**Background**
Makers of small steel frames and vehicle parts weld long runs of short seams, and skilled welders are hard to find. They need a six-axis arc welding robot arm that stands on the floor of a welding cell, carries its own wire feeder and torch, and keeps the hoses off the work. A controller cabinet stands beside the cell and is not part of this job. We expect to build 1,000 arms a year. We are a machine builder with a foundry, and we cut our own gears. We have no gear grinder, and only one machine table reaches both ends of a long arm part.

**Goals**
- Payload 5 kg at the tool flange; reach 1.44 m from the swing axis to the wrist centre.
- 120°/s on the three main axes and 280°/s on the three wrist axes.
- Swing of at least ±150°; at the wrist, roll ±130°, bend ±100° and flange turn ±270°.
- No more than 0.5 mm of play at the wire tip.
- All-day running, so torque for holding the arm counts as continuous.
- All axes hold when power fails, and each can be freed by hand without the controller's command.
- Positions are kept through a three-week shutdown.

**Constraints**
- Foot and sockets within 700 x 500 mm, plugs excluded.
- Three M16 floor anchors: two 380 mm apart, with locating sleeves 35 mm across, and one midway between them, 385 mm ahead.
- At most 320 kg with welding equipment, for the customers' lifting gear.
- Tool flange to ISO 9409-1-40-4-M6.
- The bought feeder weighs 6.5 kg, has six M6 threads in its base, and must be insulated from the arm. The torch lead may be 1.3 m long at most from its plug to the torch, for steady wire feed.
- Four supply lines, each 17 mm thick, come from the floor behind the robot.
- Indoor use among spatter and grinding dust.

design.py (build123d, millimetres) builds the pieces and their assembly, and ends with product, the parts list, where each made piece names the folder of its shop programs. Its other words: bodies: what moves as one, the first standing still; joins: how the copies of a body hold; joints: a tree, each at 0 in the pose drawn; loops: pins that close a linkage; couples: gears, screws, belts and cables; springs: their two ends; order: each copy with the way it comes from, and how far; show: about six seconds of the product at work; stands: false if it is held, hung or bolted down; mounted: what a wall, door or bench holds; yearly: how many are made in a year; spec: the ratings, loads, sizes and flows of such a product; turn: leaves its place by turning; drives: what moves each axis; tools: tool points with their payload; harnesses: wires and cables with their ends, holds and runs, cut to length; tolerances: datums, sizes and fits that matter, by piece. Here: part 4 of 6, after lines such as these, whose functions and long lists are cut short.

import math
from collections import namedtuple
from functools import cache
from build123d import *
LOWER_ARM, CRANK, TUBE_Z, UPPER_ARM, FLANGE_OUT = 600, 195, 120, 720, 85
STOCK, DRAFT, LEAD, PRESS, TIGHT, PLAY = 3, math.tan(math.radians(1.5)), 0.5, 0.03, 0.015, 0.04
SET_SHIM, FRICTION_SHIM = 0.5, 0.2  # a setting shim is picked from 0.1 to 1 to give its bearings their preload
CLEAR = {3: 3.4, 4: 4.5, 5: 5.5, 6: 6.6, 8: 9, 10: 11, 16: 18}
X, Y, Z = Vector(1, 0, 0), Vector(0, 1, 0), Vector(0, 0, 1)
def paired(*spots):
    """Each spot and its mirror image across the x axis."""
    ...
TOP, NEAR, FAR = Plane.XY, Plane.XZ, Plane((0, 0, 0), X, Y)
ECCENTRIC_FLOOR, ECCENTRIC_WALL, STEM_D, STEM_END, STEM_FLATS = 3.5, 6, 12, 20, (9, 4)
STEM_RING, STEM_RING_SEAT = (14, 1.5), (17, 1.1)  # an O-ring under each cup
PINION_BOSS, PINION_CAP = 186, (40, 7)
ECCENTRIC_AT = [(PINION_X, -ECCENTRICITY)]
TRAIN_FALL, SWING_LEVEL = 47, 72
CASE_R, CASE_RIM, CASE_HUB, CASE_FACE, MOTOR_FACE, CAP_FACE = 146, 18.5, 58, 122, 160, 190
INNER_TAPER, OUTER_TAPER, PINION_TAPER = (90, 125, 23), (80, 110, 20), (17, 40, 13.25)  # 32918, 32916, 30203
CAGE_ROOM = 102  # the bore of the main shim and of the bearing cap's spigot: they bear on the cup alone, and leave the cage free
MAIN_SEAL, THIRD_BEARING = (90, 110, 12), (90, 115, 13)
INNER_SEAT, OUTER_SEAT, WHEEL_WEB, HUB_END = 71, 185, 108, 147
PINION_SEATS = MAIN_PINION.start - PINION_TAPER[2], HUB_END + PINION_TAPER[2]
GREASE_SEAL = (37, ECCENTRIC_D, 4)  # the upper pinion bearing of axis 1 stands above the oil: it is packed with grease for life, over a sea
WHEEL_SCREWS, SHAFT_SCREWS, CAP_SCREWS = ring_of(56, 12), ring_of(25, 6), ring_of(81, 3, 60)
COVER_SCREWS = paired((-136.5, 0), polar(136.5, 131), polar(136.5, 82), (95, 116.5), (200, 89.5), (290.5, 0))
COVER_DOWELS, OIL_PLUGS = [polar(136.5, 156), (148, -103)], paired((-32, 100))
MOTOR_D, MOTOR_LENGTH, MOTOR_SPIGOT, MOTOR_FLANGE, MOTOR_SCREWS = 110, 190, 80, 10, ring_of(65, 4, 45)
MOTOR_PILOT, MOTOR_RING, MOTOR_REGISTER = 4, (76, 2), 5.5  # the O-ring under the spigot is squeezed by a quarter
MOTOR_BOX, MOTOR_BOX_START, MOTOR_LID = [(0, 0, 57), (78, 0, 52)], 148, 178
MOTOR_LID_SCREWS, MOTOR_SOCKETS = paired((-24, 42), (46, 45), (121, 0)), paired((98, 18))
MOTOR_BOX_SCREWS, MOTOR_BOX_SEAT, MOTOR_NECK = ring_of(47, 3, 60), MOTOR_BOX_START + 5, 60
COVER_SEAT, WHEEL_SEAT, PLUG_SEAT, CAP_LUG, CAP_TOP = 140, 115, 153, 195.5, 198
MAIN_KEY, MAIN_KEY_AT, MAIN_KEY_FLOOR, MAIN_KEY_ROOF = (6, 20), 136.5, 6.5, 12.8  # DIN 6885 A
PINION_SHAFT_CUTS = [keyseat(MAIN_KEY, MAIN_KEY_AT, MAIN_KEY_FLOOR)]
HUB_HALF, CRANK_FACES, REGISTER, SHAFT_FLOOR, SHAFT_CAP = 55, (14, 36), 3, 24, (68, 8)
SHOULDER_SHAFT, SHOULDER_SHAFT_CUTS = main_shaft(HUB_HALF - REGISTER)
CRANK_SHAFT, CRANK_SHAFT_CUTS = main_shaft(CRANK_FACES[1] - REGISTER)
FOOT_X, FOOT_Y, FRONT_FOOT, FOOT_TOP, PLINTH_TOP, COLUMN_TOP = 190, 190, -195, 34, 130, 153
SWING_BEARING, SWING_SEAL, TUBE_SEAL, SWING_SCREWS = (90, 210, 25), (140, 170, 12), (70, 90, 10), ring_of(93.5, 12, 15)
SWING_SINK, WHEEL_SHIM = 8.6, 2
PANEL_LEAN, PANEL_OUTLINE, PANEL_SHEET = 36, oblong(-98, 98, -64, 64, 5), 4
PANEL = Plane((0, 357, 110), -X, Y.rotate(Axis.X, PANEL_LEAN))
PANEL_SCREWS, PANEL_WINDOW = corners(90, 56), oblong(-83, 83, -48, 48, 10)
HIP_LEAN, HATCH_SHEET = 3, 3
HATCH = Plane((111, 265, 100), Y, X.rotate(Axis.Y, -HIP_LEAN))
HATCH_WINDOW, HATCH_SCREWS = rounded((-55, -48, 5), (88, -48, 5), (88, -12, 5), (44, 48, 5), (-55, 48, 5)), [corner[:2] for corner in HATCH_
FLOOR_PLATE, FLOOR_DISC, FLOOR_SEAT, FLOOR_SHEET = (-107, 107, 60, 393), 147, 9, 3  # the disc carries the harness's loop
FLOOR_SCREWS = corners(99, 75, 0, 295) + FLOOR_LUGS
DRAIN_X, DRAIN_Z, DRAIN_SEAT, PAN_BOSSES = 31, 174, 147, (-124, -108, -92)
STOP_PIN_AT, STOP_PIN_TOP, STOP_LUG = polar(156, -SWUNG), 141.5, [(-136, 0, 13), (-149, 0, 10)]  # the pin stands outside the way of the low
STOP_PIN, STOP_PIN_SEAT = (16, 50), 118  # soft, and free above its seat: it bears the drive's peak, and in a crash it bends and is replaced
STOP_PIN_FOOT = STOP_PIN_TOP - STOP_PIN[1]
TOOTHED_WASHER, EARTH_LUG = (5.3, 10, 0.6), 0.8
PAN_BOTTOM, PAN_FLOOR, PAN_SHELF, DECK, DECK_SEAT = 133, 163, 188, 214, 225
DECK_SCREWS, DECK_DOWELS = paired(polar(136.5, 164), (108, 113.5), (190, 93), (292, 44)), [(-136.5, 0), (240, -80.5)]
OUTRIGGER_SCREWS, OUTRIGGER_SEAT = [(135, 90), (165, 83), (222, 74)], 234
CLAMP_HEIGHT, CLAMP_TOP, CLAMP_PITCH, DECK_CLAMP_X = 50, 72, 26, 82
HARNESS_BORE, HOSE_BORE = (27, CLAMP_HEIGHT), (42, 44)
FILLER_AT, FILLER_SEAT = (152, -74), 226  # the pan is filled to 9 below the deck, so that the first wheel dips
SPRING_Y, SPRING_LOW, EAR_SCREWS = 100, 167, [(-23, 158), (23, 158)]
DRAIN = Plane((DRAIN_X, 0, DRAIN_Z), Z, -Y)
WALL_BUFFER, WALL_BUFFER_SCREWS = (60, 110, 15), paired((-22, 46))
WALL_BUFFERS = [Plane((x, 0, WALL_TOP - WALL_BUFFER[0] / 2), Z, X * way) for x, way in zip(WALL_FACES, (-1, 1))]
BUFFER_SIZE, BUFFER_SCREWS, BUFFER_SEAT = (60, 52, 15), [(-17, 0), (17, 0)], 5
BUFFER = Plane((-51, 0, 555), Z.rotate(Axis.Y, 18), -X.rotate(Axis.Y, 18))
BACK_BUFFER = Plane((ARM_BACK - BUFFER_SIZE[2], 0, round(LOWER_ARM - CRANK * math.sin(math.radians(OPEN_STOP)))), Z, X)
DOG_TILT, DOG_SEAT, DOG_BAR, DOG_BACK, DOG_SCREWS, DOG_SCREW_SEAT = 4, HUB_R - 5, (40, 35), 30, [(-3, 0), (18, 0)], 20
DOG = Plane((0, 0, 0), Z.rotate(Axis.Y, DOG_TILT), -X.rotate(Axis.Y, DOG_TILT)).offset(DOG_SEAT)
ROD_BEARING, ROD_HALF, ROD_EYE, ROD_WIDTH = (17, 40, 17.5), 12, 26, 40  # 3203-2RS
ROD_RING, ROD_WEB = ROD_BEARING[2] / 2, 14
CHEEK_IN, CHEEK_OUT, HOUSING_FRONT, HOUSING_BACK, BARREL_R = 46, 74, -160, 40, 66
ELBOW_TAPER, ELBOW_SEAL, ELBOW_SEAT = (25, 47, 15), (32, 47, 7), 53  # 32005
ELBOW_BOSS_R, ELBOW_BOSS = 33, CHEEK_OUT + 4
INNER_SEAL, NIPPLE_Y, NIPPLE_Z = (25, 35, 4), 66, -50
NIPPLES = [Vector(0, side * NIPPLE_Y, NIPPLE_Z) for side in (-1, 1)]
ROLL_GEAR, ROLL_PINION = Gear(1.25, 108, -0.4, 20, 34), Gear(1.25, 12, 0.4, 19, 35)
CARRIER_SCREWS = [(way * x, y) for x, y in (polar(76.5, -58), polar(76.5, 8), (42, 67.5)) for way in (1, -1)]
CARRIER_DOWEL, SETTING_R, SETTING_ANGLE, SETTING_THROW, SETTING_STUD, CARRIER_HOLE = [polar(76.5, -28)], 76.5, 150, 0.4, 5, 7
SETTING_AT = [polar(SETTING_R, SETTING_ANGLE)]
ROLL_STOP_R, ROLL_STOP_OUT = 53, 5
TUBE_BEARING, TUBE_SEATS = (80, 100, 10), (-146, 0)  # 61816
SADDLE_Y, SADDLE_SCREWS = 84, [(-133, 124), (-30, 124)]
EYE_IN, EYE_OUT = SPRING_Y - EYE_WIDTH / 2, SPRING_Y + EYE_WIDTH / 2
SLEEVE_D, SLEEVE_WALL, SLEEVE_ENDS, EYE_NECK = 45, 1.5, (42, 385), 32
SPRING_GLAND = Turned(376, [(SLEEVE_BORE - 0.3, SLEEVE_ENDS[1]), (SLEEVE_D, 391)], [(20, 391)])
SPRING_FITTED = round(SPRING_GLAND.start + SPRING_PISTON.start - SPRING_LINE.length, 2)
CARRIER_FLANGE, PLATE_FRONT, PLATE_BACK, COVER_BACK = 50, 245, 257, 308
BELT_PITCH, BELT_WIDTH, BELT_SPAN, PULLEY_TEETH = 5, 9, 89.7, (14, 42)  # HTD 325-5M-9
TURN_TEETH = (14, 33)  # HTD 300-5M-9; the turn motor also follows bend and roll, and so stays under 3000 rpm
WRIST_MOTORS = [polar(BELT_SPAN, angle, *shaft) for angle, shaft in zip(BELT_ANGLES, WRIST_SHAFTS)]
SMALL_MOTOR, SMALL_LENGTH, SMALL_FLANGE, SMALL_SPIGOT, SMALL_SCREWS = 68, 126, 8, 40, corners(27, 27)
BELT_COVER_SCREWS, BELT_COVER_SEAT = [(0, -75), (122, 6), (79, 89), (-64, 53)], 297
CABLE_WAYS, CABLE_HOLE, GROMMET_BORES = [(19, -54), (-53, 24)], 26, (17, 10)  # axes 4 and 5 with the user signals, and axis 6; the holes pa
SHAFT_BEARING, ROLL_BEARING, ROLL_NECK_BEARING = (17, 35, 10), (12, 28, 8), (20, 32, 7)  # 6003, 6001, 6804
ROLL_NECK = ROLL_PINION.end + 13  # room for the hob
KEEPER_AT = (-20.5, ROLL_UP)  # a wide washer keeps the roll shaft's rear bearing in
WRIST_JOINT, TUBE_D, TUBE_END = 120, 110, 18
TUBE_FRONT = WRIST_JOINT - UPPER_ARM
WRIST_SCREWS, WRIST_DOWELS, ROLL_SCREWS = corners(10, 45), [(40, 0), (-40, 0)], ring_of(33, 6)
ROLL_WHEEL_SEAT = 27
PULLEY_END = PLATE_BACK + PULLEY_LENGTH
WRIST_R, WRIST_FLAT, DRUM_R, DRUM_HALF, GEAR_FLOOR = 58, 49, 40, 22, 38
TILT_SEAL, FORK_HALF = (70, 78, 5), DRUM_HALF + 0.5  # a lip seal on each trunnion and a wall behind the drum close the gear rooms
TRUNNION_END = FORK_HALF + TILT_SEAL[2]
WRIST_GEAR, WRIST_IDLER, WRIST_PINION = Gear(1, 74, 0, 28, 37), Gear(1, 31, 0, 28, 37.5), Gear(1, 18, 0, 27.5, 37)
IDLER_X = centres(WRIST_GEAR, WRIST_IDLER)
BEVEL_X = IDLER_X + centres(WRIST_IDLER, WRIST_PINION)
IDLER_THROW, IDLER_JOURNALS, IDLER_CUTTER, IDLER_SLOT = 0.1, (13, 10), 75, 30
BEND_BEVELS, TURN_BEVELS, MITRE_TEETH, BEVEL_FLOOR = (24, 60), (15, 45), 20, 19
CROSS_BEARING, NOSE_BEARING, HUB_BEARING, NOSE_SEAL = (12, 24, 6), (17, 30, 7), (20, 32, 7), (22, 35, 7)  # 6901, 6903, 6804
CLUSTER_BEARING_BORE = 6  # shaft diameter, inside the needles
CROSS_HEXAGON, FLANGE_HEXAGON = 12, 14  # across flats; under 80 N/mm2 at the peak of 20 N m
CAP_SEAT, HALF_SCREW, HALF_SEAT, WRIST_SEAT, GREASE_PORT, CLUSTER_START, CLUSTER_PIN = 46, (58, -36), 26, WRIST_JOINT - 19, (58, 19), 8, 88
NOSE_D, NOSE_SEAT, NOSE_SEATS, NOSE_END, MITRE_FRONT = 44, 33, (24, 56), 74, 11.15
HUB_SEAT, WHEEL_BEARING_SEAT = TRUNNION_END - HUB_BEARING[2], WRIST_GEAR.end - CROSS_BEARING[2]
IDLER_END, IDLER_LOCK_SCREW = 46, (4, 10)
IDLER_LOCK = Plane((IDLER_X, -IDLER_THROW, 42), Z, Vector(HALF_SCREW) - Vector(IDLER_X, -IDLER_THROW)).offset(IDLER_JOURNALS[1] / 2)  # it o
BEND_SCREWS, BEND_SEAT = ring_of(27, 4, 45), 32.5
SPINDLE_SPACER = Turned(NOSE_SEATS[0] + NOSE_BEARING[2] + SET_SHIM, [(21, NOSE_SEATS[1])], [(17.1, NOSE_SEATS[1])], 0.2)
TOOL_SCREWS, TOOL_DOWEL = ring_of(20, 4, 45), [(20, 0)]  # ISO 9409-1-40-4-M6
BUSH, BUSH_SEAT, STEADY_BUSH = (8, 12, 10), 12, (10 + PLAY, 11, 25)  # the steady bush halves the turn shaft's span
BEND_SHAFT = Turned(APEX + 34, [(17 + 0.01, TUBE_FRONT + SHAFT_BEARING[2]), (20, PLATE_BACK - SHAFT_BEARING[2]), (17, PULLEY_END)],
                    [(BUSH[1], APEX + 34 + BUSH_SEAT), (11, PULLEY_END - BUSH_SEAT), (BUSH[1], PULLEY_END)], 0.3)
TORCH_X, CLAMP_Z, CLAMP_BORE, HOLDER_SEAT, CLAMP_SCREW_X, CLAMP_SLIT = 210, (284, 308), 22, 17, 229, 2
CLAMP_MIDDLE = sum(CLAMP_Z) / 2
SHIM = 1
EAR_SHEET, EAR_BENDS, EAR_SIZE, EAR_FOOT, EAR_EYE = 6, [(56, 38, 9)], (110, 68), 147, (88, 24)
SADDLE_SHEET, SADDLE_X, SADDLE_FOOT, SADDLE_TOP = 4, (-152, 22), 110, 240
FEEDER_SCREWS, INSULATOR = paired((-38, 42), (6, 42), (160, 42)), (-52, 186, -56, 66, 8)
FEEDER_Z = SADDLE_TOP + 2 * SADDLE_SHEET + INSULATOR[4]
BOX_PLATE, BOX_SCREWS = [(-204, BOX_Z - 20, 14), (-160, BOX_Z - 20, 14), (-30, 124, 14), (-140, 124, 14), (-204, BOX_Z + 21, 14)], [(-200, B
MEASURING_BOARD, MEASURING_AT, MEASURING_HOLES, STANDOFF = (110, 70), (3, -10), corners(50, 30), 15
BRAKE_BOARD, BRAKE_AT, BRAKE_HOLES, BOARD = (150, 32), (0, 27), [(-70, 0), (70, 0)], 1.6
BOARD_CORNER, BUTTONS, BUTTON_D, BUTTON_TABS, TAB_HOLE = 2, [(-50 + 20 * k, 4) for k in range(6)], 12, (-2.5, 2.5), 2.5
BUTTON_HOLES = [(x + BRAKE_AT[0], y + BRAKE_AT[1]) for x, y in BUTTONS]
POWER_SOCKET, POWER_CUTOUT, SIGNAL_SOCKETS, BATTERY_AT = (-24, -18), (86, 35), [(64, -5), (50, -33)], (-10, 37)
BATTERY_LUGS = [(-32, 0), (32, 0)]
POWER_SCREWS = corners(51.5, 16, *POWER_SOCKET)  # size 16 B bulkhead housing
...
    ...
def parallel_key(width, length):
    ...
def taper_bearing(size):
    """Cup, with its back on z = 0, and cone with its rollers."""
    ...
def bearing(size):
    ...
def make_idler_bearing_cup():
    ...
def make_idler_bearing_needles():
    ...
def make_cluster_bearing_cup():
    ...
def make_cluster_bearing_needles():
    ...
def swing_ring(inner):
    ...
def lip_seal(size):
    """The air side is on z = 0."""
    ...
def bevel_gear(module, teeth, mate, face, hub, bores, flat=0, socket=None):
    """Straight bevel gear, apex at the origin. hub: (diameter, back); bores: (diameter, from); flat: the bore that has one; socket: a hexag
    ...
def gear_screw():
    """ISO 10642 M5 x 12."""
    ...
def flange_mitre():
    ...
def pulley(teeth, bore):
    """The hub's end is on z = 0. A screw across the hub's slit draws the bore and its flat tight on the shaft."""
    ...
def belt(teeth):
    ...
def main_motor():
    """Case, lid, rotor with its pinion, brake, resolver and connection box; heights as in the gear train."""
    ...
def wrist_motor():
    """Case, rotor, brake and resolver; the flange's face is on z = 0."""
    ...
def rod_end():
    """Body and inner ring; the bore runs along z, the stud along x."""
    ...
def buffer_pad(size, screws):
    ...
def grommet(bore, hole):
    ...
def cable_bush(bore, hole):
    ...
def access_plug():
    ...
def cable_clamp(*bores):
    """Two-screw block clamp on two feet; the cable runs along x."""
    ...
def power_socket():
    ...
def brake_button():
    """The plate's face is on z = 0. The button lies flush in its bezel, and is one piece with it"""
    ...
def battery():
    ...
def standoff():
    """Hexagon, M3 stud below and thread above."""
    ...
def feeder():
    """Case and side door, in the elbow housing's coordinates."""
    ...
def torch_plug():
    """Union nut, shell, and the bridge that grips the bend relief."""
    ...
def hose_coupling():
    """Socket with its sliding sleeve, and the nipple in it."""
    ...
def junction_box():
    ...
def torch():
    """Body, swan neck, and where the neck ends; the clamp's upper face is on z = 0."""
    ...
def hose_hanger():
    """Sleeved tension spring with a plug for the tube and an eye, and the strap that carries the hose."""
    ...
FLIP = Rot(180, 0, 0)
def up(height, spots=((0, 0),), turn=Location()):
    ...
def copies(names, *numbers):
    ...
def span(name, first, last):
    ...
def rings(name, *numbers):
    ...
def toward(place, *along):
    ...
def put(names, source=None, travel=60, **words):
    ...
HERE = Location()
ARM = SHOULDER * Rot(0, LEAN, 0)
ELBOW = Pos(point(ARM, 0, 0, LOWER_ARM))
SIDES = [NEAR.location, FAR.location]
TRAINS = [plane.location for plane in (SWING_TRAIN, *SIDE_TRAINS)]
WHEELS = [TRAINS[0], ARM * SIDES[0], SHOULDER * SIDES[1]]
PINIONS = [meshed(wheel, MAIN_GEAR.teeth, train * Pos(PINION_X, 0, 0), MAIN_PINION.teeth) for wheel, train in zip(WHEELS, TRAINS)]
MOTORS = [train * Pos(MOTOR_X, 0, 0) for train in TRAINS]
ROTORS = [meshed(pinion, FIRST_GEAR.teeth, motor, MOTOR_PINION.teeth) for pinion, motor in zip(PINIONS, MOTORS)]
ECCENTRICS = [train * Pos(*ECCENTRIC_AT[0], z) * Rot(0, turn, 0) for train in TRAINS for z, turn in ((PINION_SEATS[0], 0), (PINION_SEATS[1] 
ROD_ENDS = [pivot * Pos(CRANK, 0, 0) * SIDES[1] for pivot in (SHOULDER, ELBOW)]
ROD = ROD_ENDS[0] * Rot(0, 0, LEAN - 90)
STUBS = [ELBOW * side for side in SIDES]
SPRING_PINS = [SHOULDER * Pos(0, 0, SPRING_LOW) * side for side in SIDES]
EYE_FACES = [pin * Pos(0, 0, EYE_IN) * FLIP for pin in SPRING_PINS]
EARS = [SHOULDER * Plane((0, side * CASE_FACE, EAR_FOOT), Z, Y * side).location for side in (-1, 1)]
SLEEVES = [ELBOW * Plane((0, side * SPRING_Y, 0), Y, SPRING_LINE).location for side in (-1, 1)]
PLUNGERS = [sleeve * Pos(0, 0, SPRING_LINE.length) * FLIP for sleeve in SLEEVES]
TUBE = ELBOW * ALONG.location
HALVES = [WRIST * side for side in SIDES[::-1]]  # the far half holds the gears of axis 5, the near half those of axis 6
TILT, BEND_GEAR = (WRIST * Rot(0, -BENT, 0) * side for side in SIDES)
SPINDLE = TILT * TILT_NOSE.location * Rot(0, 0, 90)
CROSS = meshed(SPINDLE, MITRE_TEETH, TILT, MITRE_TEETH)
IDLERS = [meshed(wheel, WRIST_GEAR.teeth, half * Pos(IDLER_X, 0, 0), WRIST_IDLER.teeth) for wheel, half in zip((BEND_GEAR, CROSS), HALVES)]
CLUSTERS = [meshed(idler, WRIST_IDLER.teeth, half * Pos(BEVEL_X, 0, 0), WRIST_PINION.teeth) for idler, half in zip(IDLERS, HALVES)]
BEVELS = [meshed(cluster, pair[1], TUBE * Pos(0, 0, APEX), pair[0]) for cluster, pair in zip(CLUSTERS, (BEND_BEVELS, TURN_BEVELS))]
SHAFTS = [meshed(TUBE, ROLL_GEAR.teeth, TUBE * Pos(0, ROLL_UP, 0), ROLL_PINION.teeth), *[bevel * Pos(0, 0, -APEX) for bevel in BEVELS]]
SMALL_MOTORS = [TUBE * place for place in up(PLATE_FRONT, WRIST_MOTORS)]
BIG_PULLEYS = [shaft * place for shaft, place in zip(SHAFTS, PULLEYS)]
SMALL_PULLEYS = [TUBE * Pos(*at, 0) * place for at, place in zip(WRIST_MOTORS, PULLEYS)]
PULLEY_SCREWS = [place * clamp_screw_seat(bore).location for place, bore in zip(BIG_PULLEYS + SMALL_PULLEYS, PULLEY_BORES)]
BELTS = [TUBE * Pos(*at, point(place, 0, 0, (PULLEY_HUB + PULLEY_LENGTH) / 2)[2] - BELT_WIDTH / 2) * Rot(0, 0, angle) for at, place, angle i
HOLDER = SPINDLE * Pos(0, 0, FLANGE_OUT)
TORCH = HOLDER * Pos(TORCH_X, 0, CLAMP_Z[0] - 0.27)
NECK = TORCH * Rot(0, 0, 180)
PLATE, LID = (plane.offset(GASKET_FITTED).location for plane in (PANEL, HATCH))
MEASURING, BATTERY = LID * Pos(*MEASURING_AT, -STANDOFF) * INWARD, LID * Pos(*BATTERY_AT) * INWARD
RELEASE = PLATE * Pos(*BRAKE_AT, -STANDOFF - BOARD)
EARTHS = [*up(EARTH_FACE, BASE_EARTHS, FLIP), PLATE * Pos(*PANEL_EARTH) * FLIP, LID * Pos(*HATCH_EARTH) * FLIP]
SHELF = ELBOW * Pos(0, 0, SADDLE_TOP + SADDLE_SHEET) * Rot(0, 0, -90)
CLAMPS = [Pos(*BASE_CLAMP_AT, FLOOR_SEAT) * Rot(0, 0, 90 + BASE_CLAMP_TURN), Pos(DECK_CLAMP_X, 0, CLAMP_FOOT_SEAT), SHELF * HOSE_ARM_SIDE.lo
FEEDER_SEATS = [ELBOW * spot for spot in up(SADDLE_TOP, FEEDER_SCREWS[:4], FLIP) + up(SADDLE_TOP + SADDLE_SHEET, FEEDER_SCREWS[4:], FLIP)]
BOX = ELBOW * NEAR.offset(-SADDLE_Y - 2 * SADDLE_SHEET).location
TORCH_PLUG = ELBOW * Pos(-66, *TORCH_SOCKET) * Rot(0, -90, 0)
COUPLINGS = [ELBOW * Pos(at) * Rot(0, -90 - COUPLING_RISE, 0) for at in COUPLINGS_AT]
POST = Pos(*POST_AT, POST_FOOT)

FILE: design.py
BOOM = POST * Pos(0, 0, POST_LENGTH) * Rot(0, 90 - BOOM_RISE, 0)
BOOM_TIP = BOOM * Pos(0, 0, BOOM_LENGTH) * Rot(0, 90 + BOOM_RISE, 0)
HANGER = BOOM_TIP * Pos(0, 0, HANGER_PIN) * Rot(0, -HANGER_LEAN, 0)

if __name__ == "__main__":
    standoff_part = standoff()
    signal_socket = revolved([(0, -12), (10, -12), (10, 0), (14, 0), (14, 4), (11.5, 4), (11.5, 22), (9, 22), (9, 10), (0, 10)])
    button = brake_button()
    eccentric_cup = make_eccentric_cup()
    stem_ring = o_ring(*STEM_RING)
    pinion_cap = end_cap(*PINION_CAP)
    main_wheel = make_main_wheel()
    pinion_shaft = make_pinion_shaft()
    first_wheel = make_first_wheel()
    pinion_key = parallel_key(*MAIN_KEY)
    pinion_shim = ring(28 + 0.1, 40 - 0.2, SET_SHIM)
    friction_shim = plate_of(blank([(0, 0, 44)], (CLEAR[10], SHAFT_SCREWS), (30, [(0, 0)])), FRICTION_SHIM)
    main_shim = ring(CAGE_ROOM + 0.1, 110 - 0.2, SET_SHIM)
    gear_cover = make_gear_cover()
    oil_plug = socket_plug(16, 10, 23, 4, 8)
    bearing_cap = make_bearing_cap()
    cable_clamp_part = cable_clamp(HARNESS_BORE)
    arm_buffer = buffer_pad(BUFFER_SIZE, BUFFER_SCREWS)
    wall_buffer = buffer_pad(WALL_BUFFER, WALL_BUFFER_SCREWS)
    nipple_part = make_grease_nipple_nipple()
    earth_washer = toothed_washer()
    elbow_stub = make_elbow_stub()
    elbow_shim = ring(25 + 0.1, 35 - 0.2, SET_SHIM)
    spring_sleeve = make_spring_sleeve()
    spring_head = make_spring_head()
    spring_gland = make_spring_gland()
    gland_bush = ring(18 + PLAY, 20, 15)
    balancing_spring = make_balancing_spring()
    spring_rod = make_spring_rod()
    spring_piston = make_spring_piston()
    spring_pin = make_spring_pin()
    eye_washer = ring(10.5, 20, 2)
    lifting_ear = make_lifting_ear()
    shaft_bush = ring(*BUSH)
    access_plug_part = access_plug()
    toothed_belt = belt(PULLEY_TEETH)
    wrist_half = make_wrist_half()
    grease_screw = socket_plug(6, 8, 0, 0, 3)
    idler_part = make_idler()
    idler_pin = make_idler_pin()
    idler_lock_screw = socket_plug(*IDLER_LOCK_SCREW, 0, 0, 2)
    idler_cup, idler_needles = make_idler_bearing_cup(), make_idler_bearing_needles()
    cluster_cup, cluster_needles = make_cluster_bearing_cup(), make_cluster_bearing_needles()
    cluster_part = make_cluster()
    wrist_shim = ring(6.1, 14, SHIM - PLAY)
    cluster_seats = [cluster * Pos(0, 0, z) for cluster in CLUSTERS for z in (CLUSTER_START + 0.5, WRIST_PINION.start)]
    insulating_bush = revolved([(3.1, -8), (4.3, -8), (4.3, 0), (9, 0), (9, 2), (3.1, 2)])
    feeder_washer = ring(6.4, 12, 1.6)
    coupling_part = hose_coupling()
    assembly = Compound(children=[
        HERE * make_base(),  # Base-1
        Pos(0, 0, FLOOR_SEAT - FLOOR_SHEET) * make_bottom_plate(),  # Bottom plate-1
        PANEL.location * make_connector_gasket(),  # Connector gasket-1
        PLATE * make_connector_plate(),  # Connector plate-1
        HATCH.location * make_hatch_gasket(),  # Hatch gasket-1
        LID * make_service_hatch(),  # Service hatch-1
        *[LID * spot * screw(5, 12) for spot in up(HATCH_SHEET, HATCH_SCREWS)],  # Hatch screw
        *[place * screw(5, 12) for place in up(FLOOR_SEAT - FLOOR_SHEET, FLOOR_SCREWS, FLIP) + [PLATE * spot for spot in up(PANEL_SHEET, PANEL_SCREWS)]],  # Plate screw
        MEASURING * make_measurement_board(),  # Measurement board-1
        RELEASE * make_brake_release_board(),  # Brake release board-1
        *[PLATE * spot * button for spot in up(PANEL_SHEET, BUTTON_HOLES)],  # Brake button
        *[PLATE * spot * nut(BUTTON_D, 14, 3) for spot in up(-3, BUTTON_HOLES)],  # Button nut
        *[place * standoff_part for place in [LID * spot for spot in up(0, HATCH_THREADS[0][1], FLIP)] + [PLATE * spot for spot in up(0, PANEL_THREADS[0][1], FLIP)]],  # Standoff
        *[place * screw(3, 6) for place in [MEASURING * spot for spot in up(BOARD, MEASURING_HOLES)] + [RELEASE * spot for spot in up(0, BRAKE_HOLES, FLIP)]],  # Board screw
        BATTERY * battery(),  # Battery-1
        *[BATTERY * spot * screw(3, 5) for spot in up(2, BATTERY_LUGS)],  # Battery screw
        PLATE * Pos(*POWER_SOCKET, PANEL_SHEET) * power_socket(),  # Power socket-1
        *[PLATE * spot * screw(4, 8) for spot in up(PANEL_SHEET + 4, POWER_SCREWS)],  # Socket screw
        *[PLATE * spot * signal_socket for spot in up(PANEL_SHEET, SIGNAL_SOCKETS)],  # Signal socket
        *[PLATE * spot * nut(20, 24, 3) for spot in up(-3, SIGNAL_SOCKETS)],  # Socket nut
        *[place * earth_washer for place in EARTHS],  # Earth washer
        *[place * Pos(0, 0, TOOTHED_WASHER[2] + EARTH_LUG) * screw(5, 10) for place in EARTHS],  # Earth screw
        *[place * Pos(0, 0, -sheet) * FLIP * nut(5, 8, 2.5) for place, sheet in zip(EARTHS[3:], (PANEL_SHEET, HATCH_SHEET))],  # Earth nut
        HERE * make_cable_tube(),  # Cable tube-1
        HERE * make_swing_seal_track(),  # Swing seal track-1
        Pos(*STOP_PIN_AT, STOP_PIN_FOOT) * dowel(*STOP_PIN),  # Stop pin-1
        HERE * make_gear_pan(),  # Gear pan-1
        Pos(0, 0, COLUMN_TOP - 15) * lip_seal(SWING_SEAL),  # Swing seal-1
        Pos(0, 0, COLUMN_TOP) * swing_ring(0),  # Swing bearing outer ring-1
        Pos(0, 0, COLUMN_TOP) * swing_ring(1),  # Swing bearing inner ring-1
        *[place * screw(8, 25) for place in up(COLUMN_TOP + SWING_BEARING[2] - SWING_SINK, SWING_SCREWS)],  # Swing bearing screw
        Pos(0, 0, COLUMN_TOP + SWING_BEARING[2]) * make_wheel_shim(),  # Wheel shim-1

        *[place * screw(8, 50) for place in up(SWING_LEVEL + WHEEL_SEAT, WHEEL_SCREWS)],  # Column screw
        DRAIN.offset(DRAIN_SEAT).location * revolved([(0, -11), (8, -11), (8, 0), (16, 0), (16, 12, 3), (9, 12), (9, 10), (0, 10)]),  # Drain plug-1
        HERE * make_frame(),  # Frame-1
        Pos(0, 0, DECK + TUBE_SEAL[2]) * FLIP * lip_seal(TUBE_SEAL),  # Tube seal-1
        *[place * screw(8, 25) for place in up(DECK_SEAT, DECK_SCREWS)],  # Deck screw
        *[place * dowel(8, 20) for place in up(DECK - 12, DECK_DOWELS) + [train * spot for train in TRAINS[1:] for spot in up(CASE_FACE - 12, COVER_DOWELS)]],  # Case dowel
        *[place * main_wheel for place in WHEELS],  # Main wheel
        *[place * spot * screw(8, 20) for place in WHEELS[1:] for spot in up(WHEEL_SEAT, WHEEL_SCREWS)],  # Wheel screw
        *[place * pinion_shaft for place in PINIONS],  # Pinion shaft
        *[place * first_wheel for place in PINIONS],  # First wheel
        *[place * PINION_SHAFT_CUTS[0].plane.location * pinion_key for place in PINIONS],  # Pinion key
        *[place * eccentric_cup for place in ECCENTRICS],  # Eccentric cup
        *[place * Pos(0, 0, -ECCENTRIC_FLOOR - STEM_RING_SEAT[1] / 2) * stem_ring for place in ECCENTRICS],  # Stem O-ring
        *[place * Pos(0, 0, -ECCENTRIC_FLOOR - ECCENTRIC_WALL) * FLIP * nut(STEM_D, 18, 6) for place in ECCENTRICS],  # Stem nut
        *[place * Pos(*ECCENTRIC_AT[0], PINION_BOSS - 1) * FLIP * pinion_cap for place in TRAINS[1:]],  # Pinion cap
        Pos(*ECCENTRIC_AT[0], DECK) * lip_seal(GREASE_SEAL),  # Grease seal-1
        *[place * spot * taper_bearing(PINION_TAPER)[0] for place in PINIONS for spot in (Pos(0, 0, PINION_SEATS[0]), Pos(0, 0, PINION_SEATS[1]) * FLIP)],  # Pinion bearing outer ring
        *[place * spot * taper_bearing(PINION_TAPER)[1] for place in PINIONS for spot in (Pos(0, 0, PINION_SEATS[0]), Pos(0, 0, PINION_SEATS[1]) * FLIP)],  # Pinion bearing inner ring
        *[place * Pos(0, 0, PINION_SEATS[1]) * pinion_shim for place in PINIONS],  # Pinion shim
        WHEELS[1] * make_shoulder_shaft(),  # Shoulder shaft-1
        WHEELS[2] * make_crank_shaft(),  # Crank shaft-1
        *[place * spot * screw(10, 40) for place, shaft in zip(WHEELS[1:], (SHOULDER_SHAFT, CRANK_SHAFT)) for spot in up(shaft.start + SHAFT_FLOOR, SHAFT_SCREWS)],  # Shaft screw
        *[place * Pos(0, 0, shaft.start - FRICTION_SHIM) * friction_shim for place, shaft in zip(WHEELS[1:], (SHOULDER_SHAFT, CRANK_SHAFT))],  # Friction shim
        *[place * Pos(0, 0, OUTER_SEAT - 2) * FLIP * dowel(*SHAFT_CAP) for place in WHEELS[1:]],  # Shaft cap
        *[place * Pos(0, 0, INNER_SEAT) * taper_bearing(INNER_TAPER)[0] for place in TRAINS[1:]],  # Inner main bearing outer ring
        *[place * Pos(0, 0, INNER_SEAT) * taper_bearing(INNER_TAPER)[1] for place in TRAINS[1:]],  # Inner main bearing inner ring
        *[place * Pos(0, 0, OUTER_SEAT) * FLIP * taper_bearing(OUTER_TAPER)[0] for place in TRAINS[1:]],  # Outer main bearing outer ring
        *[place * Pos(0, 0, OUTER_SEAT) * FLIP * taper_bearing(OUTER_TAPER)[1] for place in TRAINS[1:]],  # Outer main bearing inner ring
        *[place * Pos(0, 0, OUTER_SEAT) * main_shim for place in TRAINS[1:]],  # Main shim
        *[place * lip_seal(MAIN_SEAL) for place in [train * Pos(0, 0, CASE_HUB) for train in TRAINS[1:]] + [TUBE * Pos(0, 0, HOUSING_FRONT)]],  # Main seal
        *[place * gear_cover for place in TRAINS[1:]],  # Gear cover
        *[place * spot * screw(8, 30) for place in TRAINS[1:] for spot in up(COVER_SEAT, COVER_SCREWS)],  # Cover screw
        *[place * oil_plug for place in [train * spot for train in TRAINS[1:] for spot in up(PLUG_SEAT, OIL_PLUGS)] + [Pos(*FILLER_AT, FILLER_SEAT)]],  # Oil plug
        *[place * bearing_cap for place in TRAINS[1:]],  # Bearing cap
        *[place * spot * screw(6, 16) for place in TRAINS[1:] for spot in up(CAP_LUG, CAP_SCREWS)],  # Cap screw
        *[place * main_motor()[0] for place in MOTORS],  # Main motor
        *[place * main_motor()[1] for place in MOTORS],  # Motor lid
        *[place * main_motor()[2] for place in ROTORS],  # Main motor rotor
        *[place * main_motor()[3] for place in MOTORS],  # Main brake
        *[place * main_motor()[4] for place in MOTORS],  # Main resolver
        *[place * main_motor()[5] for place in MOTORS],  # Connection box
        *[place * spot * screw(4, 12) for place in MOTORS for spot in up(MOTOR_FACE + MOTOR_BOX_SEAT, MOTOR_BOX_SCREWS)],  # Connection box screw
        *[place * Pos(0, 0, MOTOR_FACE - (MOTOR_PILOT + MOTOR_REGISTER) / 2) * o_ring(*MOTOR_RING) for place in MOTORS],  # Motor O-ring
        *[place * spot * screw(8, 20) for place in MOTORS for spot in up(MOTOR_FACE + MOTOR_FLANGE, MOTOR_SCREWS)],  # Motor screw
        *[place * spot * screw(4, 12) for place in MOTORS for spot in up(MOTOR_FACE + MOTOR_LID + 5, MOTOR_LID_SCREWS)],  # Lid screw
        *[place * cable_clamp_part for place in CLAMPS[:2]],  # Cable clamp
        CLAMPS[2] * cable_clamp(HOSE_BORE),  # Hose clamp-1
        *[place * spot * screw(6, 80) for place in CLAMPS for spot in up(CLAMP_TOP, paired((0, CLAMP_PITCH)))],  # Clamp screw
        *[place * spot * nut(6, 10, 3) for place, sheet in zip(CLAMPS[::2], (FLOOR_SHEET, SADDLE_SHEET)) for spot in up(-sheet, paired((0, CLAMP_PITCH)), FLIP)],  # Clamp nut
        ARM * make_lower_arm(),  # Lower arm-1
        WHEELS[2] * Pos(0, 0, HUB_HALF - THIRD_BEARING[2]) * bearing(THIRD_BEARING)[0],  # Third bearing outer ring-1
        WHEELS[2] * Pos(0, 0, HUB_HALF - THIRD_BEARING[2]) * bearing(THIRD_BEARING)[1],  # Third bearing inner ring-1
        *[ARM * seat.location * arm_buffer for seat in (BUFFER, BACK_BUFFER)],  # Arm buffer
        *[ARM * seat.location * spot * screw(6, 16) for seat in (BUFFER, BACK_BUFFER) for spot in up(BUFFER_SEAT, BUFFER_SCREWS)],  # Buffer screw
        ARM * DOG.location * make_stop_dog(),  # Stop dog-1
        *[ARM * DOG.location * spot * screw(10, 40) for spot in up(DOG_SCREW_SEAT, DOG_SCREWS)],  # Dog screw
        *[seat.location * wall_buffer for seat in WALL_BUFFERS],  # Wall buffer
        *[seat.location * spot * screw(6, 12) for seat in WALL_BUFFERS for spot in up(BUFFER_SEAT, WALL_BUFFER_SCREWS)],  # Wall buffer screw
        WHEELS[2] * make_crank(),  # Crank-1
        ROD_ENDS[0] * make_crank_pin(),  # Crank pin-1
        ROD_ENDS[0] * Pos(0, 0, -ROD_RING) * FLIP * ring(13, 24, 2.5),  # Crank washer-1
        ROD_ENDS[0] * make_crank_spacer(),  # Crank spacer-1
        ROD_ENDS[0] * Pos(0, 0, -ROD_RING - 2.5) * FLIP * lock_nut(12, 18, 10.8, 14.4),  # Crank nut-1
        ROD * make_parallel_rod(),  # Parallel rod-1
        *[place * Pos(0, 0, -ROD_RING) * bearing(ROD_BEARING)[0] for place in ROD_ENDS],  # Rod bearing outer ring
        *[place * Pos(0, 0, -ROD_RING) * bearing(ROD_BEARING)[1] for place in ROD_ENDS],  # Rod bearing inner ring
        ROD_ENDS[1] * make_rod_pin(),  # Rod pin-1
        ROD_ENDS[1] * make_rod_sleeve(),  # Rod sleeve-1
        *[place * elbow_stub for place in STUBS],  # Elbow stub
        *[place * Pos(0, 0, ELBOW_SEAT) * taper_bearing(ELBOW_TAPER)[0] for place in STUBS],  # Elbow bearing outer ring
        *[place * Pos(0, 0, ELBOW_SEAT) * taper_bearing(ELBOW_TAPER)[1] for place in STUBS],  # Elbow bearing inner ring
        *[place * Pos(0, 0, ELBOW_SEAT + ELBOW_TAPER[2]) * elbow_shim for place in STUBS],  # Elbow shim
        *[place * Pos(0, 0, ELBOW_BOSS - 1) * FLIP * lip_seal(ELBOW_SEAL) for place in STUBS],  # Elbow seal
        *[place * Pos(0, 0, CHEEK_IN + 0.5 + INNER_SEAL[2]) * FLIP * lip_seal(INNER_SEAL) for place in STUBS],  # Inner elbow seal
        *[ELBOW * Pos(at) * FLIP * nipple_part for at in NIPPLES],  # Grease nipple
        *[place * Pos(0, 0, SLEEVE_ENDS[0]) * spring_sleeve for place in SLEEVES],  # Spring sleeve
        *[place * spring_head for place in SLEEVES],  # Spring head
        *[place * spring_gland for place in SLEEVES],  # Spring gland
        *[place * Pos(0, 0, SPRING_GLAND.start) * gland_bush for place in SLEEVES],  # Gland bush
        *[place * Pos(0, 0, SPRING_GLAND.start - SPRING_FITTED) * balancing_spring for place in SLEEVES],  # Balancing spring
        *[place * spring_rod for place in PLUNGERS],  # Spring rod
        *[place * spring_piston for place in PLUNGERS],  # Spring piston
        *[place * Rot(0, -90, 0) * rod_end()[0] for place in SLEEVES + PLUNGERS],  # Rod end
        *[place * Rot(0, -90, 0) * rod_end()[1] for place in SLEEVES + PLUNGERS],  # Rod end race
        *[place * spring_pin for place in SPRING_PINS],  # Spring pin
        *[place * Pos(0, 0, EYE_NECK - 6) * Rot(0, 0, 30) * nut(12, 18, 6) for place in SLEEVES + PLUNGERS],  # Jam nut
        *[place * Pos(0, 0, EYE_OUT) * screw(12, 35) for place in STUBS],  # Eye screw
        *[place * eye_washer for place in EYE_FACES],  # Eye washer
        *[place * Pos(0, 0, 2) * lock_nut(10, 16, 8.4, 11.4) for place in EYE_FACES],  # Eye nut
        *[place * lifting_ear for place in EARS],  # Lifting ear
        *[place * Pos(z - EAR_FOOT, x, EAR_SHEET) * screw(8, 16) for place in EARS for x, z in EAR_SCREWS],  # Ear screw with thread lock
        ELBOW * make_elbow_housing(),  # Elbow housing-1
        TUBE * make_arm_tube(),  # Arm tube-1
        TUBE * make_roll_seal_track(),  # Roll seal track-1
        *[TUBE * Pos(0, 0, z) * bearing(TUBE_BEARING)[0] for z in TUBE_SEATS],  # Tube bearing outer ring
        *[TUBE * Pos(0, 0, z) * bearing(TUBE_BEARING)[1] for z in TUBE_SEATS],  # Tube bearing inner ring
        TUBE * Pos(0, 0, TUBE_BEARING[2]) * ring(80 + 0.1, 87 - 0.2, SET_SHIM),  # Tube shim-1
        TUBE * make_roll_wheel(),  # Roll wheel-1
        *[TUBE * spot * screw(6, 20) for spot in up(ROLL_WHEEL_SEAT, ROLL_SCREWS)],  # Roll wheel screw
        ELBOW * make_motor_carrier(),  # Motor carrier-1
        *[TUBE * spot * screw(6, 20) for spot in up(CARRIER_FLANGE, CARRIER_SCREWS)],  # Carrier screw
        *[TUBE * spot * access_plug_part for spot in up(PLATE_BACK, CARRIER_SCREWS)],  # Access plug
        *[place * dowel(6, 16) for place in [TUBE * spot for spot in up(HOUSING_BACK - 9, CARRIER_DOWEL) + up(TUBE_FRONT - 7, WRIST_DOWELS)] + [HOLDER * Pos(*TOOL_DOWEL[0], -7)]],  # Arm dowel
        TUBE * Pos(*SETTING_AT[0]) * Rot(0, 0, SETTING_ANGLE) * make_setting_pin(),  # Setting pin-1
        *[TUBE * spot * dowel(8 + 2 * PRESS, 16) for spot in (Pos(0, ROLL_STOP_R, ROLL_GEAR.end + ROLL_STOP_OUT) * FLIP, Pos(0, -ROLL_STOP_R, HOUSING_BACK - ROLL_STOP_OUT))],  # Roll stop pin
        SHAFTS[0] * make_roll_shaft(),  # Roll shaft-1
        SHAFTS[0] * Pos(0, 0, PLATE_BACK - ROLL_BEARING[2]) * bearing(ROLL_BEARING)[0],  # Roll bearing outer ring-1
        SHAFTS[0] * Pos(0, 0, PLATE_BACK - ROLL_BEARING[2]) * bearing(ROLL_BEARING)[1],  # Roll bearing inner ring-1
        SHAFTS[0] * Pos(0, 0, ROLL_NECK) * bearing(ROLL_NECK_BEARING)[0],  # Roll neck bearing outer ring-1
        SHAFTS[0] * Pos(0, 0, ROLL_NECK) * bearing(ROLL_NECK_BEARING)[1],  # Roll neck bearing inner ring-1
        TUBE * Pos(*KEEPER_AT, PLATE_BACK) * ring(4.3, 16, 1),  # Keeper washer-1
        TUBE * Pos(*KEEPER_AT, PLATE_BACK + 1) * screw(4, 10),  # Keeper screw-1
        TUBE * make_bearing_plate(),  # Bearing plate-1
        SHAFTS[1] * make_bend_shaft(),  # Bend shaft-1
        SHAFTS[2] * make_turn_shaft(),  # Turn shaft-1
        *[place * bearing(SHAFT_BEARING)[0] for place in (TUBE * Pos(0, 0, TUBE_FRONT), TUBE * Pos(0, 0, PLATE_BACK - SHAFT_BEARING[2]), SPINDLE * Pos(0, 0, NOSE_SEATS[1]))],  # Shaft bearing outer ring
        *[place * bearing(SHAFT_BEARING)[1] for place in (TUBE * Pos(0, 0, TUBE_FRONT), TUBE * Pos(0, 0, PLATE_BACK - SHAFT_BEARING[2]), SPINDLE * Pos(0, 0, NOSE_SEATS[1]))],  # Shaft bearing inner ring
        *[SHAFTS[1] * Pos(0, 0, z) * shaft_bush for z in (BEND_SHAFT.start, PULLEY_END - BUSH[2])],  # Shaft bush
        SHAFTS[1] * Pos(0, 0, (BEND_SHAFT.start + PULLEY_END - STEADY_BUSH[2]) / 2) * ring(*STEADY_BUSH),  # Steady bush-1
        *[place * wrist_motor()[0] for place in SMALL_MOTORS],  # Wrist motor
        *[place * wrist_motor()[1] for place in SMALL_MOTORS],  # Wrist motor rotor
        *[place * wrist_motor()[2] for place in SMALL_MOTORS],  # Wrist brake
        *[place * wrist_motor()[3] for place in SMALL_MOTORS],  # Wrist resolver
        *[place * spot * screw(5, 20) for place in SMALL_MOTORS for spot in up(PLATE_BACK - PLATE_FRONT, SMALL_SCREWS)],  # Wrist motor screw
        *[place * pulley(PULLEY_TEETH[0], 8) for place in SMALL_PULLEYS],  # Motor pulley
        BIG_PULLEYS[0] * pulley(PULLEY_TEETH[1], 12),  # Roll pulley-1
        BIG_PULLEYS[1] * pulley(PULLEY_TEETH[1], 17),  # Bend pulley-1
        BIG_PULLEYS[2] * pulley(TURN_TEETH[1], 8),  # Turn pulley-1
        *[place * screw(4, 12) for place in PULLEY_SCREWS],  # Pulley screw
        *[place * toothed_belt for place in BELTS[:2]],  # Toothed belt
        BELTS[2] * belt(TURN_TEETH),  # Turn belt-1
        TUBE * make_belt_cover(),  # Belt cover-1
        *[TUBE * spot * screw(5, 50) for spot in up(BELT_COVER_SEAT, BELT_COVER_SCREWS)],  # Belt cover screw
        TUBE * Pos(*CABLE_WAYS[0], COVER_BACK) * grommet(GROMMET_BORES[0], CABLE_HOLE),  # Grommet-1
        TUBE * Pos(*CABLE_WAYS[1], COVER_BACK) * grommet(GROMMET_BORES[1], CABLE_HOLE),  # Small grommet-1
        TUBE * Pos(*CABLE_WAYS[0], PLATE_BACK) * cable_bush(GROMMET_BORES[0], CABLE_HOLE),  # Plate grommet-1
        TUBE * Pos(*CABLE_WAYS[1], PLATE_BACK) * cable_bush(GROMMET_BORES[1], CABLE_HOLE),  # Small plate grommet-1
        *[place * wrist_half for place in HALVES],  # Wrist half
        *[place * Pos(*HALF_SCREW, HALF_SEAT) * screw(5, 40) for place in HALVES],  # Half screw
        *[TUBE * spot * screw(6, 30) for spot in up(WRIST_SEAT - UPPER_ARM, WRIST_SCREWS, FLIP)],  # Wrist screw
        *[place * Pos(*GREASE_PORT, WRIST_FLAT - 2) * grease_screw for place in HALVES],  # Grease screw
        *[place * Pos(0, 0, CAP_SEAT) * dowel(35, 4) for place in HALVES],  # Wrist plug
        *[place * idler_part for place in IDLERS],  # Idler
        *[place * Pos(IDLER_X, -IDLER_THROW, 0) * idler_pin for place in HALVES],  # Idler pin
        *[place * IDLER_LOCK.offset(IDLER_LOCK_SCREW[1]).location * idler_lock_screw for place in HALVES],  # Idler lock screw
        *[place * Pos(IDLER_X, -IDLER_THROW, WRIST_FLAT) * FLIP * dowel(IDLER_JOURNALS[1] + 0.15, 2.5) for place in HALVES],  # Idler plug
        *[place * cluster_part for place in CLUSTERS],  # Cluster
        CLUSTERS[0] * Pos(0, 0, -CLUSTER_PIN / 2) * dowel(CLUSTER_BEARING_BORE, CLUSTER_PIN),  # Cluster pin-1
        HALVES[0] * Pos(BEVEL_X, 0) * make_cluster_support(),  # Cluster support-1
        *[place * Pos(BEVEL_X, 0, GEAR_FLOOR) * FLIP * wrist_shim for place in HALVES],  # Wrist shim
        *[place * Pos(0, 0, TRUNNION_END + 0.25) * idler_cup for place in IDLERS],  # Idler bearing cup
        *[place * Pos(0, 0, TRUNNION_END + 0.25) * idler_needles for place in IDLERS],  # Idler bearing needles
        *[place * cluster_cup for place in cluster_seats],  # Cluster bearing cup
        *[place * cluster_needles for place in cluster_seats],  # Cluster bearing needles
        CLUSTERS[0] * bevel_gear(1, *BEND_BEVELS[::-1], 6, (22, WRIST_PINION.start), [(15, 0)], 15),  # Bend bevel wheel-1
        CLUSTERS[1] * bevel_gear(1, *TURN_BEVELS[::-1], 6, (22, WRIST_PINION.start), [(15, 0)], 15),  # Turn bevel wheel-1
        BEVELS[0] * bevel_gear(1, *BEND_BEVELS, 6, (22, WRIST_JOINT - BEVEL_X), [(9, 0), (17, 34)], 17),  # Bend bevel pinion-1
        BEVELS[1] * bevel_gear(1, *TURN_BEVELS, 6, (9, 23.5), [(6, 0)], 6),  # Turn bevel pinion-1
        TILT * make_tilt_body(),  # Tilt body-1
        *[place * Pos(0, 0, FORK_HALF) * lip_seal(TILT_SEAL) for place in HALVES],  # Tilt seal
        BEND_GEAR * make_bend_wheel(),  # Bend wheel-1
        *[BEND_GEAR * spot * screw(4, 12) for spot in up(BEND_SEAT, BEND_SCREWS)],  # Bend wheel screw
        CROSS * make_cross_shaft(),  # Cross shaft-1
        CROSS * make_turn_wheel(),  # Turn wheel-1
        TILT * Pos(0, 0, HUB_SEAT) * bearing(HUB_BEARING)[0],  # Hub bearing outer ring-1
        TILT * Pos(0, 0, HUB_SEAT) * bearing(HUB_BEARING)[1],  # Hub bearing inner ring-1
        *[place * bearing(CROSS_BEARING)[0] for place in [half * Pos(0, 0, GEAR_FLOOR) for half in HALVES] + [BEND_GEAR * Pos(0, 0, WHEEL_BEARING_SEAT)]],  # Cross bearing outer ring
        *[place * bearing(CROSS_BEARING)[1] for place in [half * Pos(0, 0, GEAR_FLOOR) for half in HALVES] + [BEND_GEAR * Pos(0, 0, WHEEL_BEARING_SEAT)]],  # Cross bearing inner ring
        BEND_GEAR * Pos(0, 0, WRIST_GEAR.end) * ring(12.1, 17, SHIM),  # Cross shim-1
        CROSS * bevel_gear(1.5, MITRE_TEETH, MITRE_TEETH, 7, (HUB_BEARING[0] + TIGHT, TRUNNION_END), [], socket=(CROSS_HEXAGON, 0)),  # Cross mitre gear-1
        SPINDLE * flange_mitre(),  # Flange mitre gear-1
        SPINDLE * Pos(0, 0, MITRE_FRONT) * FLIP * gear_screw(),  # Gear screw-1
        SPINDLE * make_nose(),  # Nose-1
        SPINDLE * Pos(0, 0, NOSE_SEATS[0]) * bearing(NOSE_BEARING)[0],  # Nose bearing outer ring-1
        SPINDLE * Pos(0, 0, NOSE_SEATS[0]) * bearing(NOSE_BEARING)[1],  # Nose bearing inner ring-1
        SPINDLE * make_spindle_spacer(),  # Spindle spacer-1
        SPINDLE * Pos(0, 0, SPINDLE_SPACER.start - SET_SHIM) * ring(17 + 0.1, 21, SET_SHIM),  # Spindle shim-1
        SPINDLE * Pos(0, 0, NOSE_END - 0.5) * FLIP * lip_seal(NOSE_SEAL),  # Nose seal-1
        SPINDLE * make_tool_flange(),  # Tool flange-1
        HOLDER * make_torch_holder(),  # Torch holder-1
        *[HOLDER * spot * screw(6, 25) for spot in up(HOLDER_SEAT, TOOL_SCREWS)],  # Holder screw
        HOLDER * NEAR.location * Pos(CLAMP_SCREW_X, CLAMP_MIDDLE, 9) * screw(6, 20),  # Torch clamp screw-1
        TORCH * torch()[0],  # Torch body-1
        NECK * torch()[1],  # Torch neck-1
        NECK * torch()[2] * revolved([(0.7, 0), (7, 0), (7, 40), (4, 44), (4, 70), (2.5, 76), (0.7, 76)]),  # Contact tip-1
        NECK * torch()[2] * revolved([(9, -8), (12, -8), (13.5, -4), (13.5, 6), (12.5, 8), (13.5, 10), (13.5, 52), (10.5, 76), (8.5, 76), (11, 52), (11, 0), (9, 0)]),  # Gas nozzle-1
        ELBOW * Plane((0, -SADDLE_Y, SADDLE_FOOT), Z, -Y).location * make_feeder_saddle(),  # Feeder saddle-1
        *[place * screw(8, 20) for place in [STUBS[0] * spot for spot in up(SADDLE_Y + SADDLE_SHEET, SADDLE_SCREWS)] + [BOX * spot for spot in up(0, SADDLE_SCREWS, FLIP)]],  # Saddle screw with thread lock
        SHELF * make_hose_arm(),  # Hose arm-1
        ELBOW * Pos(0, 0, FEEDER_Z - INSULATOR[4]) * make_insulating_plate(),  # Insulating plate-1
        ELBOW * feeder()[0],  # Wire feeder-1
        ELBOW * feeder()[1],  # Feeder door-1

        *[STUBS[0] * spot * screw(4, 10) for spot in up(DOOR_SEAT, DOOR_SCREWS)],  # Door screw
        *[place * insulating_bush for place in FEEDER_SEATS],  # Insulating bush
        *[place * Pos(0, 0, 2) * feeder_washer for place in FEEDER_SEATS],  # Feeder washer
        *[place * Pos(0, 0, 3.6) * screw(6, 30) for place in FEEDER_SEATS],  # Feeder screw with thread lock
        TORCH_PLUG * torch_plug(),  # Torch plug-1
        *[place * coupling_part for place in COUPLINGS],  # Hose coupling
        BOX * make_box_plate(),  # Box plate-1
        BOX * junction_box(),  # Junction box-1
        *[BOX * spot * screw(5, 12) for spot in up(SADDLE_SHEET, BOX_SCREWS)],  # Box screw
        Pos(0, 0, OUTRIGGER_SEAT) * make_outrigger(),  # Outrigger-1
        *[place * screw(10, 30) for place in up(POST_FOOT, OUTRIGGER_SCREWS)],  # Outrigger screw
        POST * make_post_socket(),  # Post socket-1
        *[POST * Pos(0, y, z) * SIDES[1] * screw(8, 16) for y, z in zip((SOCKET_TUBE[0] / 2, POST_TUBE[0] / 2 + 16 - PRESS), POST_SCREWS)],  # Post screw
        POST * Pos(0, SOCKET_TUBE[0] / 2, POST_SCREWS[1]) * SIDES[1] * nut(8, 13, 4),  # Post nut-1
        POST * make_post(),  # Post-1
        BOOM * make_boom(),  # Boom-1
        BOOM_TIP * make_boom_tip(),  # Boom tip-1
        HANGER * SIDES[0] * Pos(0, 0, POST_TUBE[0] / 2) * screw(6, 50),  # Hanger screw-1
        HANGER * SIDES[1] * Pos(0, 0, POST_TUBE[0] / 2) * lock_nut(6, 10, 5.2, 7),  # Hanger nut-1
        HANGER * hose_hanger()[0],  # Hose hanger-1
        HANGER * Pos(0, 0, HANGER_LENGTH) * hose_hanger()[1],  # Hose strap-1
    ])

WHITE, BLACK, BLUE, BRIGHT = "#ece8dc paint", "#1b1c1c paint", "#1c4a9c paint", "ground steel"
# The A356 castings come from the foundry in T6, and the 42CrMo4 quenched and tempered; neither has a step of its own
IRON, DUCTILE, A356, S235, S355 = "cast iron", "ductile iron", "aluminium A356", "mild steel S235", "structural steel S355"
C45, ALLOY, CASE_STEEL = "steel C45", "alloy steel 42CrMo4", "case-hardening steel 16MnCr5"
MAIN_SERVO = "AC servo motor 1.25 kW, 4 N m, peak 12 N m, 3000 rpm, with pinion, shaft oil seal, resolver and 24 V brake 8 N m"
WRIST_SERVO = "AC servo motor 200 W, 0.64 N m, peak 1.9 N m, 3000 rpm, with resolver and 24 V brake 1.3 N m"
WELDING_TORCH, WIRE_FEEDER, ROD_END = "robot MIG torch 350 A, water cooled", "four-roll wire feeder 42 V with gas valve", "ball bearing rod end M12, bore 12"
SWING_SIZE, TAPERED = "crossed roller bearing with plain 9 mm screw holes in both rings, static 76.8 kN", "single-row tapered roller bearing"
BALANCER = "hose balancer 5 kg with carrying strap"
ARM_AT_REST = {"shoulder": 0, "elbow crank": 0}
OUT = [Z, -Y, Y]  # the outer side of axes 1, 2 and 3
BELT_COPIES = [*span("Toothed belt", 1, 2), "Turn belt-1"]  # axes 4, 5, 6


def cup_steps(k, way):
    """The outer cups, of even number, hold the shims."""
    shim = [] if k % 2 else [put(f"Pinion shim-{k // 2}", way)]
    return [{"group": f"cup {k}", "steps": [put(f"Eccentric cup-{k}"), *shim, put(f"Pinion bearing outer ring-{k}", way)]},
            put(f"Stem O-ring-{k}", way, 90), put(f"@cup {k}", way, 90), put(f"Stem nut-{k}", -way, 30)]


def pinion_steps(n, *wheel):
    """The first wheel and both cones are pressed on at the bench, with the shaft on an anvil. The main wheel's rim lies between the inner cone and
    the first wheel, so the two gears, each in its own gripper, are brought into mesh outside the case and go in together."""
    out = OUT[n - 1]
    pinion = {"group": f"pinion {n}", "steps": [put(f"Pinion shaft-{n}"), put(f"Pinion key-{n}", toward(PINIONS[n - 1], 1, 0, 0), 12), put(f"First wheel-{n}", out),
                                                put(f"Pinion bearing inner ring-{2 * n}", out), put(f"Pinion bearing inner ring-{2 * n - 1}", -out)]}
    return [{"group": f"gears {n}", "steps": [*wheel, pinion, put(f"@pinion {n}", toward(TRAINS[n - 1], 1, 0, 0), 90)]}, put(f"@gears {n}", out, 130)]


def motor_steps(n):
    """The connection box goes on once the mesh is set and the flange screws are tight."""
    out = OUT[n - 1]
    return [put(f"Motor O-ring-{n}", out), put(copies("Main motor, Main motor rotor, Main brake, Main resolver", n), out), put(span("Motor screw", 4 * n - 3, 4 * n), out, 200),
            put(f"Connection box-{n}", out), put(span("Connection box screw", 3 * n - 2, 3 * n), out), put(f"Motor lid-{n}", out), put(span("Lid screw", 5 * n - 4, 5 * n), out)]


def side_steps(n, shaft, *crank):
    """Gear train of axis n + 1. The crank comes once its shaft's bearings are pressed, as their anvil stands in the crank's slot."""
    out = OUT[n]
    return [put(f"Main seal-{n}", out, 90), put(f"Inner main bearing outer ring-{n}", out, 90),
            *pinion_steps(n + 1, put(f"{shaft}-1"), put(f"Inner main bearing inner ring-{n}", -out, 90), put(f"Main wheel-{n + 1}", out, 100), put(span("Wheel screw", 12 * n - 11, 12 * n), out, 100)),
            {"group": f"cover {n}", "steps": [put(f"Gear cover-{n}"), *cup_steps(2 * n + 2, -out), put(span("Oil plug", 2 * n - 1, 2 * n), out)]},
            put(f"@cover {n}", out, 90), put(span("Cover screw", 10 * n - 9, 10 * n), out), put(rings("Outer main bearing", n), out), *crank,
            put(span("Shaft screw", 6 * n - 5, 6 * n), out, 200), put([f"Shaft cap-{n}", f"Main shim-{n}"], out), put(f"Bearing cap-{n}", out), put(span("Cap screw", 3 * n - 2, 3 * n), out),
            put(f"Pinion cap-{n}", out)]  # once the main mesh is set


def stub_steps(n):
    """The cone is pressed on at the bench. The seal follows the stub, on a thimble that covers its flats."""
    out = OUT[n]
    return [{"group": f"stub {n}", "steps": [put(f"Elbow stub-{n}"), put(f"Elbow shim-{n}", -out, 80), put(f"Elbow bearing inner ring-{n}", -out, 80)]},
            put(f"@stub {n}", out, 80), put(f"Elbow seal-{n}", out, 80)]


def spring_steps(n):
    down, out = Vector(toward(SLEEVES[0])), OUT[n]
    return [{"group": f"spring unit {n}", "steps": [
        put(f"Spring sleeve-{n}"), put(f"Spring gland-{n}", down), put(f"Gland bush-{n}", down),
        {"group": f"plunger {n}", "steps": [put(f"Spring rod-{n}"), put(f"Spring piston-{n}", -down)]},
        put(f"Balancing spring-{n}", -down, 340), put(f"@plunger {n}", -down, 380), put(f"Spring head-{n}", -down),
        *[step for k, way in ((n, -down), (n + 2, down)) for step in (
            {"group": f"eye {k}", "steps": [put(copies("Rod end, Rod end race", k)), put(f"Jam nut-{k}", -way)]}, put(f"@eye {k}", way))]]},
        {"put": [f"@spring unit {n}"], "path": [list(out * 0.5), [-300, 0, 60]]},
        put(f"Spring pin-{n}", out), put(f"Eye screw-{n}", out), put(f"Eye washer-{n}", -out, 16), put(f"Eye nut-{n}", -out, 16)]


def pulley_steps(name, k):
    """Its screw is tightened in place, turned to the open side."""
    return [{"group": f"pulley {k}", "steps": [put(name), put(f"Pulley screw-{k}", toward(PULLEY_SCREWS[k - 1]))]}, put(f"@pulley {k}", X)]


def half_steps(n, wheel):
    """The idler goes down the wheel room and back into its slot."""
    inward = -Vector(toward(HALVES[n - 1]))
    return [put(f"Wrist half-{n}"), put(rings("Cross bearing", n), inward), put(f"Wrist shim-{n}", inward),
            {"group": f"idler {n}", "steps": [put(f"Idler-{n}"), put(copies("Idler bearing cup, Idler bearing needles", n), inward)]},
            {"put": [f"@idler {n}"], "path": [[-IDLER_X, 0, 0], list(inward * 60)]}, put(f"Idler pin-{n}", inward),
            {"group": f"cluster {n}", "steps": [put(f"Cluster-{n}"), put(wheel, inward),
                                                *[put(copies("Cluster bearing cup, Cluster bearing needles", k), way) for k, way in ((2 * n - 1, inward), (2 * n, -inward))]]},
            put(f"@cluster {n}", inward)]


NOSE_OUT, PLATE_OUT = Vector(toward(SPINDLE)), PANEL.z_dir
ORDER = [
    put("Base-1"), put(copies("Cable tube, Swing seal track, Stop pin"), Z, 110),  # on a stand that leaves its underside open
    {"group": "pan", "steps": [put("Gear pan-1"), put(span("Case dowel", 1, 2), Z), put("Swing seal-1", Z, 90), put(rings("Swing bearing"), Z, 90), put(span("Swing bearing screw", 1, 12), Z, 90),
                               put("Drain plug-1", DRAIN.z_dir), *cup_steps(1, Z)]},
    put("@pan", Z, 120), put("Wheel shim-1", Z, 80), *pinion_steps(1, put("Main wheel-1")), put(span("Column screw", 3, 11), Z, 100),
    put(copies("Column screw", 1, 2, 12), Z, 100),  # the pan, still free on its bearing, is swung a quarter turn to take the first wheel away from these three
    {"group": "frame", "steps": [put("Frame-1"), put(span("Case dowel", 3, 4), -Y), put(span("Case dowel", 5, 6), Y),
                                 put("Oil plug-5", Z), put("Tube seal-1", -Z), *cup_steps(2, -Z), put("Grease seal-1", -Z), *cup_steps(3, -Y), *cup_steps(5, Y)]},
    put("@frame", Z), put(span("Deck screw", 1, 8), Z, 32),
    *[put(names, seat.z_dir) for n, seat in enumerate(WALL_BUFFERS, 1) for names in (f"Wall buffer-{n}", span("Wall buffer screw", 2 * n - 1, 2 * n))],
    {"group": "lower arm", "steps": [put("Lower arm-1"), put(rings("Third bearing"), Y), put("Friction shim-1", -Y),
                                     *[put(names, toward(ARM * BUFFER.location)) for names in ("Arm buffer-1", span("Buffer screw", 1, 2))],
                                     *[put(names, toward(ARM * BACK_BUFFER.location)) for names in ("Arm buffer-2", span("Buffer screw", 3, 4))],
                                     *[put(names, toward(ARM * DOG.location)) for names in ("Stop dog-1", span("Dog screw", 1, 2))]]},
    {"put": ["@lower arm"], "path": [[0, 0, 320]]}, *side_steps(1, "Shoulder shaft"),
    {"group": "crank", "steps": [put("Crank-1"), put(["Crank pin-1", "Friction shim-2"], Y, 80), put("Crank spacer-1", -Y),
                                 {"group": "rod", "steps": [put("Parallel rod-1"), put(rings("Rod bearing", 1), Y), put(rings("Rod bearing", 2), -Y)]},
                                 put("@rod", -Y), put("Crank washer-1", -Y), put("Crank nut-1", -Y)]},
    *side_steps(2, "Crank shaft", {"put": ["@crank"], "path": [[0, -REGISTER - 1, 0], [300, 0, 90]]}),
    *motor_steps(1), *motor_steps(2), *motor_steps(3),
    {"group": "upper arm", "steps": [
        put("Elbow housing-1"), put(span("Grease nipple", 1, 2), -Z), put(rings("Tube bearing", 1), -X), put("Main seal-3", -X),
        *[put(f"{name}-{n}", OUT[n], 80) for n in (1, 2) for name in ("Inner elbow seal", "Elbow bearing outer ring")],
        {"group": "tube", "steps": [put("Arm tube-1"), put("Roll seal track-1", X, 200), put("Bearing plate-1", -X), put(span("Arm dowel", 2, 3), -X)]},
        put("@tube", -X, 200), put(rings("Tube bearing", 2), X), put("Tube shim-1", X), put("Roll wheel-1", X), put(span("Roll wheel screw", 1, 6), X), put(copies("Arm dowel, Setting pin, Roll stop pin"), X),
        {"group": "carrier", "steps": [put("Motor carrier-1"), put("Roll stop pin-2", -X), put(rings("Roll neck bearing"), -X), put("Roll shaft-1", -X, 260), put(rings("Roll bearing"), X),
                                       put("Keeper washer-1", X), put("Keeper screw-1", X)]},
        put("@carrier", X, 220), put(span("Carrier screw", 1, 6), X, 240), put(span("Access plug", 1, 6), X),
        {"group": "bend shaft", "steps": [put("Bend shaft-1"), put("Steady bush-1", X, 480)]},
        put("@bend shaft", X, 900), put(rings("Shaft bearing", 1), -X), put(rings("Shaft bearing", 2), X), put("Shaft bush-1", -X), put("Turn shaft-1", X, 950), put("Shaft bush-2", X),
        put("Bend bevel pinion-1", -X), put("Turn bevel pinion-1", -X),
        *[step for n, name in enumerate(("Roll", "Bend", "Turn"), 1) for step in (
            {"put": copies("Wrist motor, Wrist motor rotor, Wrist brake, Wrist resolver", n), "path": [[-58, 0, 0], [0, math.copysign(120, WRIST_MOTORS[n - 1][0]), 0]]},
            put(span("Wrist motor screw", 4 * n - 3, 4 * n), X), *pulley_steps(f"{name} pulley-1", n), *pulley_steps(f"Motor pulley-{n}", n + 3),
            put(BELT_COPIES[n - 1], in_place="wound"))],  # the endless belt is laid over its pulleys and tensioned by the motor's slots
